**Product**
A roll-top butter dish: a small footed table dish whose domed lid stays attached and rolls back out of the way.

**Who and why**
Gift buyers and hotels that lay a classic silver-look table. Loose lids get put down on the cloth, dropped and lost.

**Business**
- 20,000 a year
- Factory cost at most 24 euro, packed
- We make metal tableware, with pressing, spinning, casting, machining, joining, polishing and plating. Suppliers offer glass, ceramics, plastics, wood, stainless steel, springs and fasteners.

**Size**
- Closed, fits a gift box 165 x 165 x 130 mm inside
- At most 600 g empty
- Holds at least 80 ml of butter or caviar

**Food**
- Salted food must not touch plated metal
- Whatever touches food lifts out for washing and meets EU and US food-contact rules
- Shut, no gap into the food space wider than 2.5 mm

**Lid**
- Opens with one finger: at most 2 N, and at least 10 mm of room under the grip
- Stays shut and stays open by itself, also on a 10 degree slope
- Open, stands at most 10 mm above the rim of the food vessel and clears the cloth by at least 10 mm
- Survives being let go, and a 10 N push at the grip when fully open
- Comes off for polishing with a common hand tool

**Standing and load**
- Stands without rocking on an uneven cloth, and stays upright on a 10 degree slope
- Takes 20 N from a knife anywhere on the food vessel's floor, without tipping or lasting bend

**Surroundings**
Indoor table; salt, fat, hand washing and silver polish.

## Design

## What the brief fixes

Three demands shape the dish. The lid has to disappear almost completely, hang clear of the cloth, and still fit under 130 mm when shut. The food needs its own washable vessel. A knife pushes down with 20 N, far more than the lid ever weighs.

## Where the lid goes

A round lid that rolls about a fixed axis keeps an even gap if it is a sphere centred on that axis. It can sink between the food bowl and an outer bowl, or round the outside of a single bowl with nothing beyond it.

An outer bowl needs a radius of about 52 mm. In 0.7 mm brass it weighs 2π × 52² × 0.7 × 0.0085 = 101 g. On a dish that otherwise sums to about 470 g, that leaves 30 g under the limit, and it makes a pocket that no cloth reaches. I leave it out. The lid drops through an open slot in the rim and hangs between the legs.

## Sizes from the food outward

Salt rules out plated metal against the food, so the vessel is a pressed glass liner, bought in. At 87 mm across, 4 mm thick at rim and floor and with a cavity 25 mm deep, it holds about 92 ml.

Round it stand the bowl's collar (90 mm), the collar's rolled edge (94.2 mm) and the dome, 49.5 mm in outer radius and 0.5 mm thick.

The hanging dome reaches 50.2 mm below the axis at its crown beads. With 10 mm under it, the axis must be at least 60 mm up; the box allows 80 mm. I set it at 66.5 mm, 4.5 mm above the rim. Closed height is 66.5 + 49.5 = 116 mm.

## Rim and bowl as two pressings

The bowl's collar must rise inside the dome while its floor sinks below the rim. One pressing would have to fold back on itself, so rim and bowl are separate.

The slot runs round the rear between radii of 45 and 55 mm and ends 10.5 mm ahead of the pivots. If the rim held the bowl only along its unbroken front, the bowl's centre of mass would lie outside its support and it would tip before soldering. So the rim continues inside the slot as a closed ring. Its 80.3 mm hole centres the 80 mm bowl within 0.15 mm, with no fixture.

The rim is 1.5 mm half-hard brass, 127 mm across. The strip behind the slot is only 8.5 mm wide and carries the rear leg, so the edge is turned down to 8 mm overall.

## Keeping flies out

The dome's front edge closes on the rim, but the slot is open to the air behind it. The barrier is the collar, 11 mm high, inside the dome all round. Its rolled edge leaves 1.6 mm to the dome.

## Opening far enough

At 160 degrees the dome's front edge would still stand 11 mm above the liner's rim. I take 167 degrees, which leaves 5 mm.

At that angle a straight lower edge would run into the unbroken front of the rim. Each side therefore has a notch behind the pivot, sloping at 14 degrees and rounded to R6 at its root. What remains of the rear edge meets the underside of the rim's front. That is the open stop, and it marks no visible face.

## Weight instead of springs

The handle is a zinc casting of about 16 g on the front of a 69 g dome. It puts the lid's centre of mass about 25 degrees ahead of the axis when shut. When open, the centre hangs about 38 degrees short of its lowest point and presses the lid on its stop. No spring or catch is needed.

The lid weighs 0.83 N, centred about 22 mm from the axis, and the handle's tip is 69 mm out: 0.83 × 22 / 69 = 0.3 N at most. The tongue passes 12 mm above the rim, which gives the finger its room.

## Pivots that come apart

Rivets would be cheaper, but the lid must come off. Each pin screws through a fixed sleeve with an M3 thread and tightens on its head; a 2 mm hexagon key fits it. The dome's soldered eye turns on the pin's plain nose with 0.15 mm of play, so turning the lid does not work on the thread.

## Three feet

Four feet rock on a cloth; three don't. They touch at a radius of 70 mm, so the tipping lines pass 35 mm from the centre. The liner's floor ends within 29 mm, so a knife on it can't tip the dish.

One foot goes at the rear, where the handle comes to rest when open and the hand pushes it. The price is less support under the shut handle.

## Materials and processes against 24 euro

Solid silver is out: over 300 g of it costs far more than the whole target. Brass with about 5 micrometres of silver gives the look.

- **Rim, bowl, dome:** pressed brass sheet; 20,000 a year pays for dies. The rim is never annealed. The dome's blank is under 1.6 times its diameter, so it needs no anneal either, and its skirt stays hard for the open stop. The flutes end well above the skirt, because lower down their ends would undercut the die's pull.
- **Handle, legs, pivot seats:** die-cast zinc, because ornament and fitted curves then need no cutting by hand. It asks for draft, cored thick spots and a copper coat so that solder takes.
- **Sleeves, eyes, pins:** free-cutting brass from automatic lathes.
- **Liner:** bought from a glassworks.

## Order of assembly

1. Solder the seats to the rim, then the sleeves on the ends of one gauge bar, 108 mm apart.
2. Drop in the bowl and solder it all round from below. Solder on the legs.
3. Solder the eyes and the handle to the dome.
4. Silver-plate stand, lid and pins separately.
5. Put in the liner, lower the lid between the sleeves and screw in both pins.

All solder is lead-free.

## Check against the brief

- **Box:** met; 138 mm over the pin heads, 147 mm from handle to rear paw, 116 mm high, in a box of 165 x 165 x 130 mm.
- **Mass:** met; about 470 g by sum, against 600 g.
- **Volume:** met; 92 ml, against 80 ml.
- **Food contact:** only glass touches the food, and it lifts out by a rim 3.7 mm above the collar. Compliance is to be tested.
- **Gap:** met; 1.2 to 2.0 mm with bowl and lid shifted opposite ways, under the 2.5 mm limit.
- **Opening:** met; 0.3 N of the 2 N allowed, with 12 mm of finger room where 10 mm is asked.
- **Stays shut and open on 10 degrees:** met; it would hold to about 25 and 38 degrees.
- **Open lid:** met; 5 mm above the liner (at most 10 mm), 16 mm above the cloth (at least 10 mm).
- **Let go:** to be tested. Nothing brakes the lid, and it lands with 0.83 N × 40 mm = 33 mJ. I estimate close to 250 MPa at the notch roots, against about 370 MPa for the hard skirt.
- **10 N push when open:** to be tested. From about 4 N the dome should spring until the handle lands on the rim as a second stop, which may mark the silver. If it does, the handle needs a soft pad there, or the dome a stiffer rear edge.
- **Lid removal:** met; one 2 mm key.
- **Rocking and slope:** met; three feet, and on 10 degrees the centre of mass shifts 11 mm of more than 30 mm available.
- **Knife:** tipping met, 29 mm against 35 mm. Strength is to be tested; I expect the bowl's rear edge to sink about 0.5 mm.
- **Surroundings:** to be tested. Salt, washing and polish all work on the thin silver over brass and zinc.
- **Cost:** not costed. Plated brass, zinc castings, a bought liner and the absence of an outer bowl serve it. Parts, labour, plating and packing must be summed against 24 euro before release.

One weakness lies outside the targets: pressing straight down on the shut handle's tip lifts the rear foot at 4 to 5 N. That stays open: the buyer must be asked whether it will do, and if not, the front feet must stand further out.

design.py (build123d, millimetres) builds the pieces and their assembly, and ends with product, the parts list, where each made piece names the folder of its shop programs. Its other words: bodies: what moves as one, the first standing still; joins: how the copies of a body hold; joints: a tree, each at 0 in the pose drawn; stops: copies that meet at the end of a range; order: each copy with the way it comes from, and how far; show: about six seconds of the product at work; carries: the load of its use; yearly: how many are made in a year; spec: the ratings, loads, sizes and flows of such a product.

FILE: design.py
"""Roll-top butter dish, silver-plated."""
from math import cos, radians, sin, tan

from build123d import *


# Dish: the beaded rim, with a slot round the rear that the dome rolls through
RIM_D, RIM_Z, EDGE_R = 127, 62, 2.7
DISH_T, EDGE_DEPTH = 1.5, 8  # half-hard sheet; the deep edge stiffens the strip that the rear leg stands under
RIB_D, RIB_W, RIB_H = 115, 1.4, 0.3
BEAD_CIRCLE, BEADS, BEAD_R, BEAD_H = 120.5, 72, 1.35, 0.7
SLOT_OUT, SLOT_END, SLOT_CORNER = 55, 10.5, 2.5
SLOT_IN = 45  # inside the slot the rim runs on as a closed ring, which carries the bowl all round
LIP_SLOPE, LIP_DROP, LIP_SINK = 20, 0.6, 1  # the ring's inner lip slopes down, clear of the radius under the bowl's ledge

# Bowl: its ledge lies on the rim's inner ring, and its collar stands inside the dome's edge all round
BOWL_D, BOWL_DEPTH, BOWL_T, FLOOR_R = 80, 32, 0.7, 28
COLLAR_D, COLLAR_H, LEDGE_R = 90, 11, 1
CURL_D, CURL_R, CURL_L = 94.2, 1.3, 2.5  # the collar's edge is rolled outward
HOLE_D = BOWL_D + 0.3  # the lip's edge centres the bowl by its wall, with a gap for solder

# Dome: a sphere about the pivot axis
DOME_R, AXIS_H = 49.5, 4.5
DOME_T = 0.5
AXIS_Z = RIM_Z + AXIS_H
SKIRT = AXIS_H - 0.1  # below the axis; at the front it shuts on the rim
TRAVEL = 167  # until the dome's rear edge meets the underside of the rim's front, at STOP_Y
STOP_Y = (AXIS_H + DISH_T - SKIRT * cos(radians(TRAVEL))) / sin(radians(TRAVEL))
EAR_W, NOTCH_Y, NOTCH_SLOPE, NOTCH_R = 5, 5.5, 14, 6  # a well-rounded notch behind each pivot clears the slot's end when open
FLUTES = 50
FLUTE_ROWS = [(15.7, 0.35), (26, 0.6), (36, 0.8), (46, 0.85), (55, 0.65)]  # degrees from the top, height
FLUTE_SINK, FLUTE_FILL = 0.2, 0.98  # depth of a flute's base in the sphere, share of the pitch that it fills
CROWN_ANGLE, CROWN_BEADS, CROWN_BEAD_R, CROWN_BEAD_H = 13, 27, 1.45, 0.7
SOLDER = 0.05  # gap in a soldered seam

# Pivots: each pin is screwed tight into its sleeve, and the dome's short eye turns on its nose
SLEEVE_X, SLEEVE_D, SLEEVE_L = 54, 6, 12
HEAD_D, HEAD_L, HEAD_EDGE = 8, 3.2, 0.6
SOCKET_AF, SOCKET_L, PILOT_D, PILOT_L = 2.05, 1.6, 2.1, 1.9  # ISO 4762 socket for an ISO 2936 key of 2 mm, with room for the silver
THREAD, PITCH, THREAD_L, CLEAR_D, CLEAR_L = 3, 0.5, 7, 3.4, 6  # M3 x 0.5
BORE, PLAY, END_PLAY, NOSE_L, LEAD = 2.5, 0.15, 0.25, 4.5, 0.4  # the eye may lean 2 degrees on the nose
EYE_D, FLANGE_L, NECK_D = 7, 1.8, 5.5
SPIGOT_D, SPIGOT_L = 4, 0.8
EYE_X = SLEEVE_X - END_PLAY
EYE_L = EYE_X - DOME_R + SPIGOT_L
SHANK_L, NOSE_D = SLEEVE_L - LEAD, BORE - PLAY
BREAK = 0.2
SEAT_L, SEAT_W, SEAT_T, SEAT_CORNER, SEAT_DRAFT = 7.5, 9.5, 1.2, 0.8, 8
CRADLE_L, CRADLE_W, CRADLE_H = 6.8, 7.5, 2.6
SEAT_X = SLOT_OUT + SEAT_L / 2

# Handle, about the dome's centre; its chased leaves and scrolls are smooth lobes
WING_Z, WING_ANGLE = 13, 19
REEDS = [(48, 1.4, 2.8), (49.5, 1.1, 2.7), (50.8, 1.1, 2.5), (52.2, 1.1, 2.1)]  # radius, half width, half height
LOBES = [  # across, reach, heading, length, girth
    (16.5, 46.2, 20, 9, 6.4),  # scroll at the wing's end
    (11.5, 50.6, 55, 6, 4.8),  # curled leaf
    (14, 50.3, 45, 5.5, 2.6),  # leaf tips
    (8.5, 51.7, 50, 5.5, 2.8),
    (3.8, 49.6, 0, 8.5, 6.4),  # knot
    (3, 53.2, -30, 5, 4.2),
    (0, 48.6, 0, 9, 7.2),
]
APRON = [(0, 12.5), (4.5, 12.5), (9, 12), (13.5, 11), (18, 9)]  # degrees round, length
APRON_REACH, APRON_GIRTH = 50, 6.4  # its weight keeps the lid shut for the first 25 degrees
TONGUE = [(51, WING_Z, 12), (54, WING_Z, 11), (57.5, 12.4, 8.6), (61, 11.2, 7.4), (65, 9.5, 7), (68.5, 10.5, 7)]  # reach, height, width
TONGUE_T, SPINE_W, SPINE_H, SPINE_FLANK = 3.4, 3.8, 2.2, 75
LEAF_REACH, LEAF_Z, LEAF_SLOPE, LEAF_L, LEAF_W = 57.5, 13.7, 14, 7, 3
TIP_D, TIP_W, ROLL_OUT, ROLL_UP, ROLL_D, ROLL_W = 5, 7.5, 0.6, 1, 3.4, 5.8
POCKET_REACH, POCKET_R, POCKET_TOP = 52.5, 2.2, 1.4

# Legs, about the lion's mask at floor level; mask and paw are smooth lobes
LEG_R, LEGS = 57, 3
LEG_H = RIM_Z - DISH_T
PAW_OUT = 13
TOES = [(0, 11, 6), (3.3, 8.5, 5.4), (-3.3, 8.5, 5.4)]  # across, length, girth
SHANK = [(3, PAW_OUT, 8, 5), (7, 12, 7.5, 5.5), (12, 8, 6.5, 5.5), (19, 2.5, 7, 5.5),
         (26, -0.5, 9, 5.5), (33, -0.5, 11.5, 5.5), (40, 0, 10, 4)]  # height, out, width, depth
MASK_Z, FACE_R, MASK_HOLLOW, MASK_BACK = 45, 7, 5.5, 1.5
LOCKS, LOCK_R, MANE_R = 13, 2.6, 7.8
FEATURES = [(6.2, 0, -0.3, 2), (5.6, 1.4, -2.1, 2), (4.2, 0, -3.9, 1.8),  # nose, muzzle, chin
            (4.9, 2.3, 2, 1.7), (1.2, 4.6, 5, 2.2)]  # brow, ear; each out, across, up, ball
PAD_W, PAD_T, DRAFT = 20, 2.5, 1
BRACKET_W, BRACKET_L, BRACKET_H, BRACKET_FLANK = 15, 3, 8, 75

# Glass liner
LINER_D, LINER_H, LINER_T, LINER_RIM, LINER_FOOT = 87, 29, 4, 14, 66
LIP_R, FOOT_R, LINER_PLAY, LINER_DRAFT = 1.2, 10, 0.7, 0.5

ON_FLOOR = (Align.CENTER, Align.CENTER, Align.MIN)


def plain_rim(under):
    """The solid below the rim's top face (under = 0) or a face parallel to it, with the rib but no beads."""
    with BuildPart() as rim:
        with BuildSketch(Plane.XZ) as half:
            with Locations((0, -under)):
                Rectangle(RIM_D / 2 - under, 3 * EDGE_DEPTH, align=(Align.MIN, Align.MAX))
            fillet(half.vertices().sort_by_distance((RIM_D / 2, 0))[0], EDGE_R - under)
            with BuildLine():
                rib = ThreePointArc(((RIB_D + RIB_W) / 2, -under), (RIB_D / 2, RIB_H - under), ((RIB_D - RIB_W) / 2, -under))
                Line(rib @ 1, rib @ 0)
            make_face()
        revolve(axis=Axis.Z)
    return rim.part


def sunk_middle(under):
    """The hollow that is pressed into the dish's middle; its floor is pierced out at HOLE_D, and its slope is left as the lip."""
    slope = radians(LIP_SLOPE)
    brow = (HOLE_D / 2 + LIP_DROP / tan(slope) + under * tan(slope / 2), -under)
    foot = (brow[0] - LIP_SINK / tan(slope), -under - LIP_SINK)
    with BuildPart() as hollow:
        with BuildSketch(Plane.XZ) as half:
            Polygon((0, foot[1]), foot, brow, (SLOT_IN, -under), (SLOT_IN, DISH_T), (0, DISH_T), align=None)
            fillet(half.vertices().sort_by_distance(brow)[0], EDGE_R - under)
            fillet(half.vertices().sort_by_distance(foot)[0], EDGE_R - DISH_T + under)
        revolve(axis=Axis.Z)
    return hollow.part


def dish_form(under):
    """The solid below the dish's top face (under = 0) or below its underside (under = DISH_T)."""
    with BuildPart() as form:
        add(plain_rim(under))
        add(sunk_middle(under), mode=Mode.SUBTRACT)
        r = BEAD_R - under / 3
        places = PolarLocations(BEAD_CIRCLE / 2, BEADS, 180 / BEADS).locations
        with Locations(*[p * Pos(Z=BEAD_H - under - r) for p in places if abs(p.position.Y) > SEAT_W / 2]):
            Sphere(r, rotation=(0, 90, 0))
    return form.part


def opening():
    """The slot round the rear, between the beaded rim and its inner ring."""
    with BuildSketch() as hole:
        Circle(SLOT_OUT)
        split(bisect_by=Plane(origin=(0, -SLOT_END), z_dir=(0, 1, 0)))
        Circle(SLOT_IN, mode=Mode.SUBTRACT)
        fillet(hole.vertices().filter_by_position(Axis.Y, -SLOT_END - 0.1, -SLOT_END + 0.1), SLOT_CORNER)
    return hole.face()


def make_dish():
    with BuildPart() as dish:
        add(dish_form(0))
        add(dish_form(DISH_T), mode=Mode.SUBTRACT)
        split(bisect_by=Plane.XY.offset(-EDGE_DEPTH))
        extrude(opening(), amount=2 * DISH_T, both=True, mode=Mode.SUBTRACT)
        Hole(HOLE_D / 2)
    return dish.part


def bowl_form(above):
    """The solid below the bowl's underside (above = 0) or below its inner face (above = BOWL_T); z = 0 lies on the rim."""
    wall, collar, curl = BOWL_D / 2 - above, COLLAR_D / 2 - above, CURL_D / 2 - BOWL_T + above
    floor, top, base = above - BOWL_DEPTH, COLLAR_H - BOWL_T + above, above - BOWL_DEPTH - 10
    curl_r = CURL_R - BOWL_T + above
    corners = {(wall, floor): FLOOR_R - above, (wall, above): LEDGE_R + above, (collar, above): LEDGE_R + BOWL_T - above,
               (collar, top): curl_r, (curl, top): curl_r}
    with BuildPart() as form:
        with BuildSketch(Plane.XZ) as half:
            Polygon((curl, base), *reversed(corners), (0, floor), (0, base), align=None)
            for corner, r in corners.items():
                fillet(half.vertices().sort_by_distance(corner)[0], r)
        revolve(axis=Axis.Z)
    return form.part


def make_bowl():
    with BuildPart() as bowl:
        add(bowl_form(BOWL_T))
        add(bowl_form(0), mode=Mode.SUBTRACT)
        with BuildSketch(Plane.XY.offset(COLLAR_H - CURL_L)):
            Circle(CURL_D)
            Circle(COLLAR_D / 2 + BOWL_T, mode=Mode.SUBTRACT)
        extrude(amount=-2 * BOWL_DEPTH, mode=Mode.SUBTRACT)
    return bowl.part


def flute(radius):
    """One convex flute on a sphere; it widens downward and is round at both ends."""
    with BuildPart() as one:
        for angle, height in FLUTE_ROWS:
            out = Vector(sin(radians(angle)), 0, cos(radians(angle)))
            half = FLUTE_FILL * radius * out.X * sin(radians(180 / FLUTES))
            with BuildSketch(Plane(out * (radius - FLUTE_SINK), x_dir=(0, 1, 0), z_dir=(out.Z, 0, -out.X))):
                with BuildLine():
                    arc = ThreePointArc((half, 0), (0, height + FLUTE_SINK), (-half, 0))
                    Line(arc @ 1, arc @ 0)
                make_face()
        ends = one.pending_faces[0], one.pending_faces[-1]
        loft()
        for end, keep in zip(ends, (Keep.TOP, Keep.BOTTOM)):
            revolve(end.split(Plane.XZ, keep), Axis((0, 0, 0), end.center()), -180)
    return one.part


def dome_form(under, skirt=SKIRT):
    """The solid within the dome's outer face (under = 0) or inner face (under = DOME_T)."""
    radius = DOME_R - under
    pattern = flute(radius)
    with BuildPart() as form:
        with BuildSketch(Plane.XZ):
            with BuildLine():
                arc = CenterArc((0, 0), radius, 0, 90)
                Polyline(arc @ 1, (0, -skirt), (radius, -skirt), arc @ 0)
            make_face()
        revolve(axis=Axis.Z)
        with PolarLocations(0, FLUTES, 180 / FLUTES):
            add(pattern)
        r = CROWN_BEAD_R - under / 2
        with PolarLocations(0, CROWN_BEADS, 90), Locations(Rot(Y=CROWN_ANGLE) * Pos(Z=radius + CROWN_BEAD_H - r)):
            Sphere(r, rotation=(0, 90, 0))
    return form.part


def make_dome():
    with BuildPart() as dome:
        add(dome_form(0))
        add(dome_form(DOME_T), mode=Mode.SUBTRACT)
        with BuildSketch(Plane.YZ) as trim:
            peak = (NOTCH_Y, (STOP_Y - NOTCH_Y) * tan(radians(NOTCH_SLOPE)) - SKIRT)
            Polygon((EAR_W, -SKIRT), (EAR_W, -DOME_R), (STOP_Y, -DOME_R), (STOP_Y, -SKIRT), peak, align=None)
            fillet(trim.vertices().sort_by_distance(peak)[0], NOTCH_R)
            Circle(SPIGOT_D / 2 + SOLDER)
        extrude(amount=RIM_D, both=True, mode=Mode.SUBTRACT)
    return dome.part


def lobe(length, girth):
    """An egg along Y, for leaves and scrolls."""
    with BuildPart() as egg:
        with BuildSketch(Plane.YZ):
            Ellipse(length / 2, girth / 2)
            split(bisect_by=Plane.XZ)
        revolve(axis=Axis.Y)
    return egg.part


def knot_pocket():
    # cores out the knot from below
    return Pos(Y=-POCKET_REACH) * Cone(POCKET_R, POCKET_TOP, WING_Z, align=ON_FLOOR, mode=Mode.PRIVATE)


def make_handle():
    with BuildPart() as handle:
        # apron: leaves that lie on the dome under the wings
        for turn, length in APRON:
            with Locations(*[Rot(Z=way) * Pos(0, -APRON_REACH, WING_Z) * Rot(X=90) for way in {turn, -turn}]):
                add(lobe(2 * length, APRON_GIRTH))
        split(bisect_by=Plane.XY.offset(WING_Z), keep=Keep.BOTTOM)
        # wings: reeds that follow the dome, with a knot between them and scrolls at their ends
        with BuildSketch(Plane.XZ.rotated((0, 0, -90 - WING_ANGLE))):
            for radius, wide, high in REEDS:
                with Locations((radius, WING_Z)):
                    Ellipse(high, wide, rotation=90)
        revolve(axis=Axis.Z, revolution_arc=2 * WING_ANGLE)
        for across, reach, heading, length, girth in LOBES:
            with Locations(*[Pos(side * across, -reach, WING_Z) * Rot(Z=side * heading) for side in ((1, -1) if across else (1,))]):
                add(lobe(length, girth))
        # tongue, with its spine, leaf and rolled tip
        for reach, height, width in TONGUE:
            with BuildSketch(Plane.XZ.offset(reach)), Locations((0, height)):
                Ellipse(TONGUE_T / 2, width / 2, rotation=90)
        loft()
        for reach, height, _ in TONGUE:
            with BuildSketch(Plane.XZ.offset(reach)), Locations((0, height)):
                Trapezoid(SPINE_W, SPINE_H, SPINE_FLANK, align=(Align.CENTER, Align.MIN))
        loft()
        with Locations(Pos(0, -LEAF_REACH, LEAF_Z) * Rot(X=LEAF_SLOPE)):
            add(lobe(LEAF_L, LEAF_W))
        reach, height, _ = TONGUE[-1]
        with Locations(Pos(0, -reach, height) * Rot(Z=90)):
            add(lobe(TIP_W, TIP_D))
            with Locations((-ROLL_OUT, 0, ROLL_UP)):
                add(lobe(ROLL_W, ROLL_D))
        Sphere(DOME_R + SOLDER, mode=Mode.SUBTRACT)
        add(knot_pocket(), mode=Mode.SUBTRACT)
    return handle.part


def mask_hollow():
    # cores out the lion's head from behind
    return Pos(-MASK_BACK, 0, MASK_Z) * Rot(Z=180) * Sphere(MASK_HOLLOW, mode=Mode.PRIVATE)


def make_leg():
    with BuildPart() as leg:
        # pad, soldered under the rim and inside its turned-down edge
        with Locations((-LEG_R, 0, LEG_H + SOLDER)):
            Cylinder(RIM_D / 2 - DISH_T - SOLDER, 2 * PAD_T, rotation=(0, 0, 180), align=(Align.CENTER, Align.CENTER, Align.MAX))
        fillet(leg.edges().sort_by(Axis.Z)[-1], EDGE_R - DISH_T)
        with BuildSketch(Plane.YZ), Locations((0, LEG_H - PAD_T / 2)):
            Rectangle(PAD_W, PAD_T)
        extrude(amount=PAD_W / 2, both=True, taper=DRAFT, mode=Mode.INTERSECT)
        with BuildSketch(Plane.YZ), Locations((0, LEG_H - PAD_T / 2)):
            Trapezoid(BRACKET_W, BRACKET_H, BRACKET_FLANK, rotation=180, align=(Align.CENTER, Align.MIN))
        extrude(amount=BRACKET_L, both=True, taper=DRAFT)
        # lion's mask and mane
        with Locations((0, 0, MASK_Z)):
            Sphere(FACE_R, rotation=(0, 0, 180))
            with Locations(Rot(Y=90)), PolarLocations(MANE_R, LOCKS, 180):
                Sphere(LOCK_R, rotation=(0, 0, 180))
            for out, across, up, ball in FEATURES:
                with Locations(*[(out, y, up) for y in {across, -across}]):
                    Sphere(ball, rotation=(0, 0, 180))
        split(bisect_by=Plane.YZ.offset(-MASK_BACK))
        # shank and paw
        for height, out, width, depth in SHANK:
            with BuildSketch(Plane.XY.offset(height)), Locations((out, 0)):
                Ellipse(depth / 2, width / 2)
        loft()
        for across, length, girth in TOES:
            with Locations(Pos(PAW_OUT, across, girth / 2) * Rot(Z=90)):
                add(lobe(length, girth))
        add(mask_hollow(), mode=Mode.SUBTRACT)
    return leg.part


def seat_bed():
    # the seat's sole follows the rim's rib and rounded edge, which locate it
    return Pos(X=-SEAT_X) * Rot(Z=180) * plain_rim(-SOLDER)


def make_seat():
    with BuildPart() as seat:
        with BuildSketch(Plane.XY.offset(-SEAT_T / 2)):
            RectangleRounded(SEAT_L, SEAT_W, SEAT_CORNER)
        extrude(amount=1.5 * SEAT_T, taper=SEAT_DRAFT)
        with BuildSketch(Plane.XY.offset(SEAT_T)):
            RectangleRounded(CRADLE_L, CRADLE_W, SEAT_CORNER)
        extrude(amount=CRADLE_H - SEAT_T, taper=SEAT_DRAFT)
        with Locations((0, 0, AXIS_H)):
            Cylinder(SLEEVE_D / 2 + SOLDER, SLEEVE_L, rotation=(0, 90, 0), mode=Mode.SUBTRACT)
        add(seat_bed(), mode=Mode.SUBTRACT)
    return seat.part


def make_sleeve():
    """z = 0 is the outer end, which the pin's head seats on."""
    with BuildPart() as sleeve:
        Cylinder(SLEEVE_D / 2, SLEEVE_L, align=ON_FLOOR)
        chamfer(sleeve.edges().filter_by(GeomType.CIRCLE), BREAK)
        with Locations(Rot(X=180)):
            CounterBoreHole(THREAD / 2, CLEAR_D / 2, CLEAR_L)
    return sleeve.part


def make_eye():
    """z = 0 is the face toward the sleeve."""
    with BuildPart() as eye:
        Cylinder(EYE_D / 2, FLANGE_L, align=ON_FLOOR)
        chamfer(eye.edges().filter_by(GeomType.CIRCLE), BREAK)
        Cylinder(NECK_D / 2, EYE_L - SPIGOT_L, align=ON_FLOOR)
        Cylinder(SPIGOT_D / 2, EYE_L, align=ON_FLOOR)
        Hole(BORE / 2)
    return eye.part


def make_pin():
    """z = 0 is the underside of the head; the nose points to +z."""
    with BuildPart() as pin:
        with Locations((0, 0, -HEAD_L)):
            Cylinder(HEAD_D / 2, HEAD_L, align=ON_FLOOR)
        fillet(pin.edges().filter_by(GeomType.CIRCLE), HEAD_EDGE)
        Cylinder(THREAD / 2, SHANK_L, align=ON_FLOOR)
        chamfer(pin.edges().sort_by(Axis.Z)[-1], (THREAD - NOSE_D) / 2)
        Cylinder(NOSE_D / 2, SLEEVE_L + NOSE_L, align=ON_FLOOR)
        chamfer(pin.edges().sort_by(Axis.Z)[-1], LEAD)
        with BuildSketch(Plane.XY.offset(-HEAD_L)):
            RegularPolygon(SOCKET_AF / 2, 6, major_radius=False)
        extrude(amount=SOCKET_L, mode=Mode.SUBTRACT)
        with BuildSketch(Plane.XZ), Locations((0, -HEAD_L)):
            Polygon((0, 0), (PILOT_D / 2, 0), (PILOT_D / 2, PILOT_L), (0, PILOT_L + 0.3 * PILOT_D), align=None)
        revolve(axis=Axis.Z, mode=Mode.SUBTRACT)
    return pin.part


def make_liner():
    # pressed glass that hangs on the bowl's ledge; its rim stands above the collar, to be gripped
    rim, body, foot, floor = LINER_D / 2, BOWL_D / 2 - BOWL_T - LINER_PLAY, LINER_FOOT / 2, LINER_RIM - LINER_H
    with BuildPart() as liner:
        with BuildSketch(Plane.XZ) as half:
            Polygon((0, floor), (foot, floor), (body, 0), (rim - LINER_DRAFT, 0), (rim, LINER_RIM), (rim - LINER_T, LINER_RIM),
                    (foot - LINER_T, floor + LINER_T), (0, floor + LINER_T), align=None)
            fillet(half.vertices().sort_by_distance((foot, floor))[0], FOOT_R)
            fillet(half.vertices().sort_by_distance((foot - LINER_T, floor + LINER_T))[0], FOOT_R - LINER_T)
            fillet(half.vertices().filter_by_position(Axis.Y, -0.1, LINER_RIM + 0.1), LIP_R)
        revolve(axis=Axis.Z)
    return liner.part


if __name__ == "__main__":
    seat, sleeve, eye, pin, leg = make_seat(), make_sleeve(), make_eye(), make_pin(), make_leg()
    sides, inward = [Rot(Z=0), Rot(Z=180)], Rot(Y=-90)
    assembly = Compound(children=[
        Location((0, 0, RIM_Z)) * make_dish(),  # Dish-1
        Location((0, 0, RIM_Z)) * make_bowl(),  # Bowl-1
        *[Rot(Z=90 + k * 360 / LEGS) * Pos(X=LEG_R) * leg for k in range(LEGS)],  # Leg
        *[side * Pos(SEAT_X, 0, RIM_Z) * seat for side in sides],  # Seat
        *[side * Pos(SLEEVE_X + SLEEVE_L, 0, AXIS_Z) * inward * sleeve for side in sides],  # Sleeve
        Location((0, 0, RIM_Z + BOWL_T)) * make_liner(),  # Liner-1
        Location((0, 0, AXIS_Z)) * make_dome(),  # Dome-1
        Location((0, 0, AXIS_Z)) * make_handle(),  # Handle-1
        *[side * Pos(EYE_X, 0, AXIS_Z) * inward * eye for side in sides],  # Eye
        *[side * Pos(SLEEVE_X + SLEEVE_L, 0, AXIS_Z) * inward * pin for side in sides],  # Pin
    ])

product = {
    "name": "Roll-top butter dish",
    "yearly": 20000,
    "pieces": {
        "Dish": {"folder": "dish", "material": "brass C260", "finish": "silver"},
        "Bowl": {"folder": "bowl", "material": "brass C260", "finish": "silver"},
        "Dome": {"folder": "dome", "material": "brass C260", "finish": "silver"},
        "Handle": {"folder": "handle", "material": "zinc", "finish": "silver"},
        "Leg": {"folder": "leg", "material": "zinc", "finish": "silver"},
        "Seat": {"folder": "seat", "material": "zinc", "finish": "silver"},
        "Sleeve": {"folder": "sleeve", "material": "brass C360", "finish": "silver",
                   "threads": [{"male": False, "d": THREAD, "pitch": PITCH, "from": [0, 0, CLEAR_L], "to": [0, 0, SLEEVE_L]}]},
        "Eye": {"folder": "eye", "material": "brass C360", "finish": "silver"},
        "Pin": {"folder": "pin", "material": "brass C360", "finish": "silver",
                "threads": [{"male": True, "d": THREAD, "pitch": PITCH, "from": [0, 0, SHANK_L - THREAD_L], "to": [0, 0, SHANK_L]}]},
        "Liner": {"bought": "pressed glass butter dish liner 87 x 29", "material": "glass", "finish": "clear", "grams": 120},
    },
    "bodies": {"stand": ["Dish-1"], "lid": ["Dome-1", "Handle-1", "Eye-1", "Eye-2"]},
    "joins": [  # lead-free soft solder; the zinc castings are copper-plated first, so that it takes
        ["Bowl-1", "Dish-1", "solder"],
        *[[f"Leg-{k + 1}", "Dish-1", "solder"] for k in range(LEGS)],
        *[[f"Seat-{k}", "Dish-1", "solder"] for k in (1, 2)],
        *[[f"Sleeve-{k}", f"Seat-{k}", "solder"] for k in (1, 2)],
        *[[f"Eye-{k}", "Dome-1", "solder"] for k in (1, 2)],
        ["Handle-1", "Dome-1", "solder"],
        ["Liner-1", "Bowl-1", "rests"],
    ],
    "joints": [{"name": "roll", "type": "hinge", "on": "stand", "moves": "lid", "at": [0, 0, AXIS_Z], "axis": [-1, 0, 0], "range": [0, TRAVEL]}],
    "stops": [{"joint": "roll", "at": 0, "between": ["Dome-1", "Dish-1"]},
              {"joint": "roll", "at": TRAVEL, "between": ["Dome-1", "Dish-1"]}],

    "order": [
        {"put": ["Dish-1"]},
        {"put": ["Seat-1", "Seat-2"], "from": [0, 0, 1], "travel": 10},
        {"put": ["Sleeve-1", "Sleeve-2"], "from": [0, 0, 1], "travel": 10},  # on the ends of one gauge bar, which sets their line and spacing
        {"put": ["Bowl-1"], "from": [0, 0, 1], "travel": 45},  # lies in the inner ring by its own weight, and is soldered all round from below
        {"put": ["Leg-1", "Leg-2", "Leg-3"], "from": [0, 0, -1], "travel": 40},
        {"group": "lid", "steps": [
            {"put": ["Dome-1"]},
            {"put": ["Eye-1"], "from": [1, 0, 0], "travel": 10},
            {"put": ["Eye-2"], "from": [-1, 0, 0], "travel": 10},
            {"put": ["Handle-1"], "from": [0, -1, 0], "travel": 20}]},
        # stand and lid are each silver-plated here, before the glass goes in
        {"put": ["Liner-1"], "from": [0, 0, 1], "travel": 40},
        {"put": ["@lid"], "from": [0, 0, 1], "travel": 30},
        {"put": ["Pin-1"], "from": [1, 0, 0], "travel": 25},
        {"put": ["Pin-2"], "from": [-1, 0, 0], "travel": 25},
    ],
    "show": [{"move": {"roll": TRAVEL}, "seconds": 2.5}, {"move": {"roll": TRAVEL}, "seconds": 1}, {"move": {"roll": 0}, "seconds": 2.5}],
    "carries": [{"on": ["Liner-1"], "newtons": 20}],  # a knife pressed into the butter
    "spec": {"size": [None, None, AXIS_Z + DOME_R], "grams": 540},
}
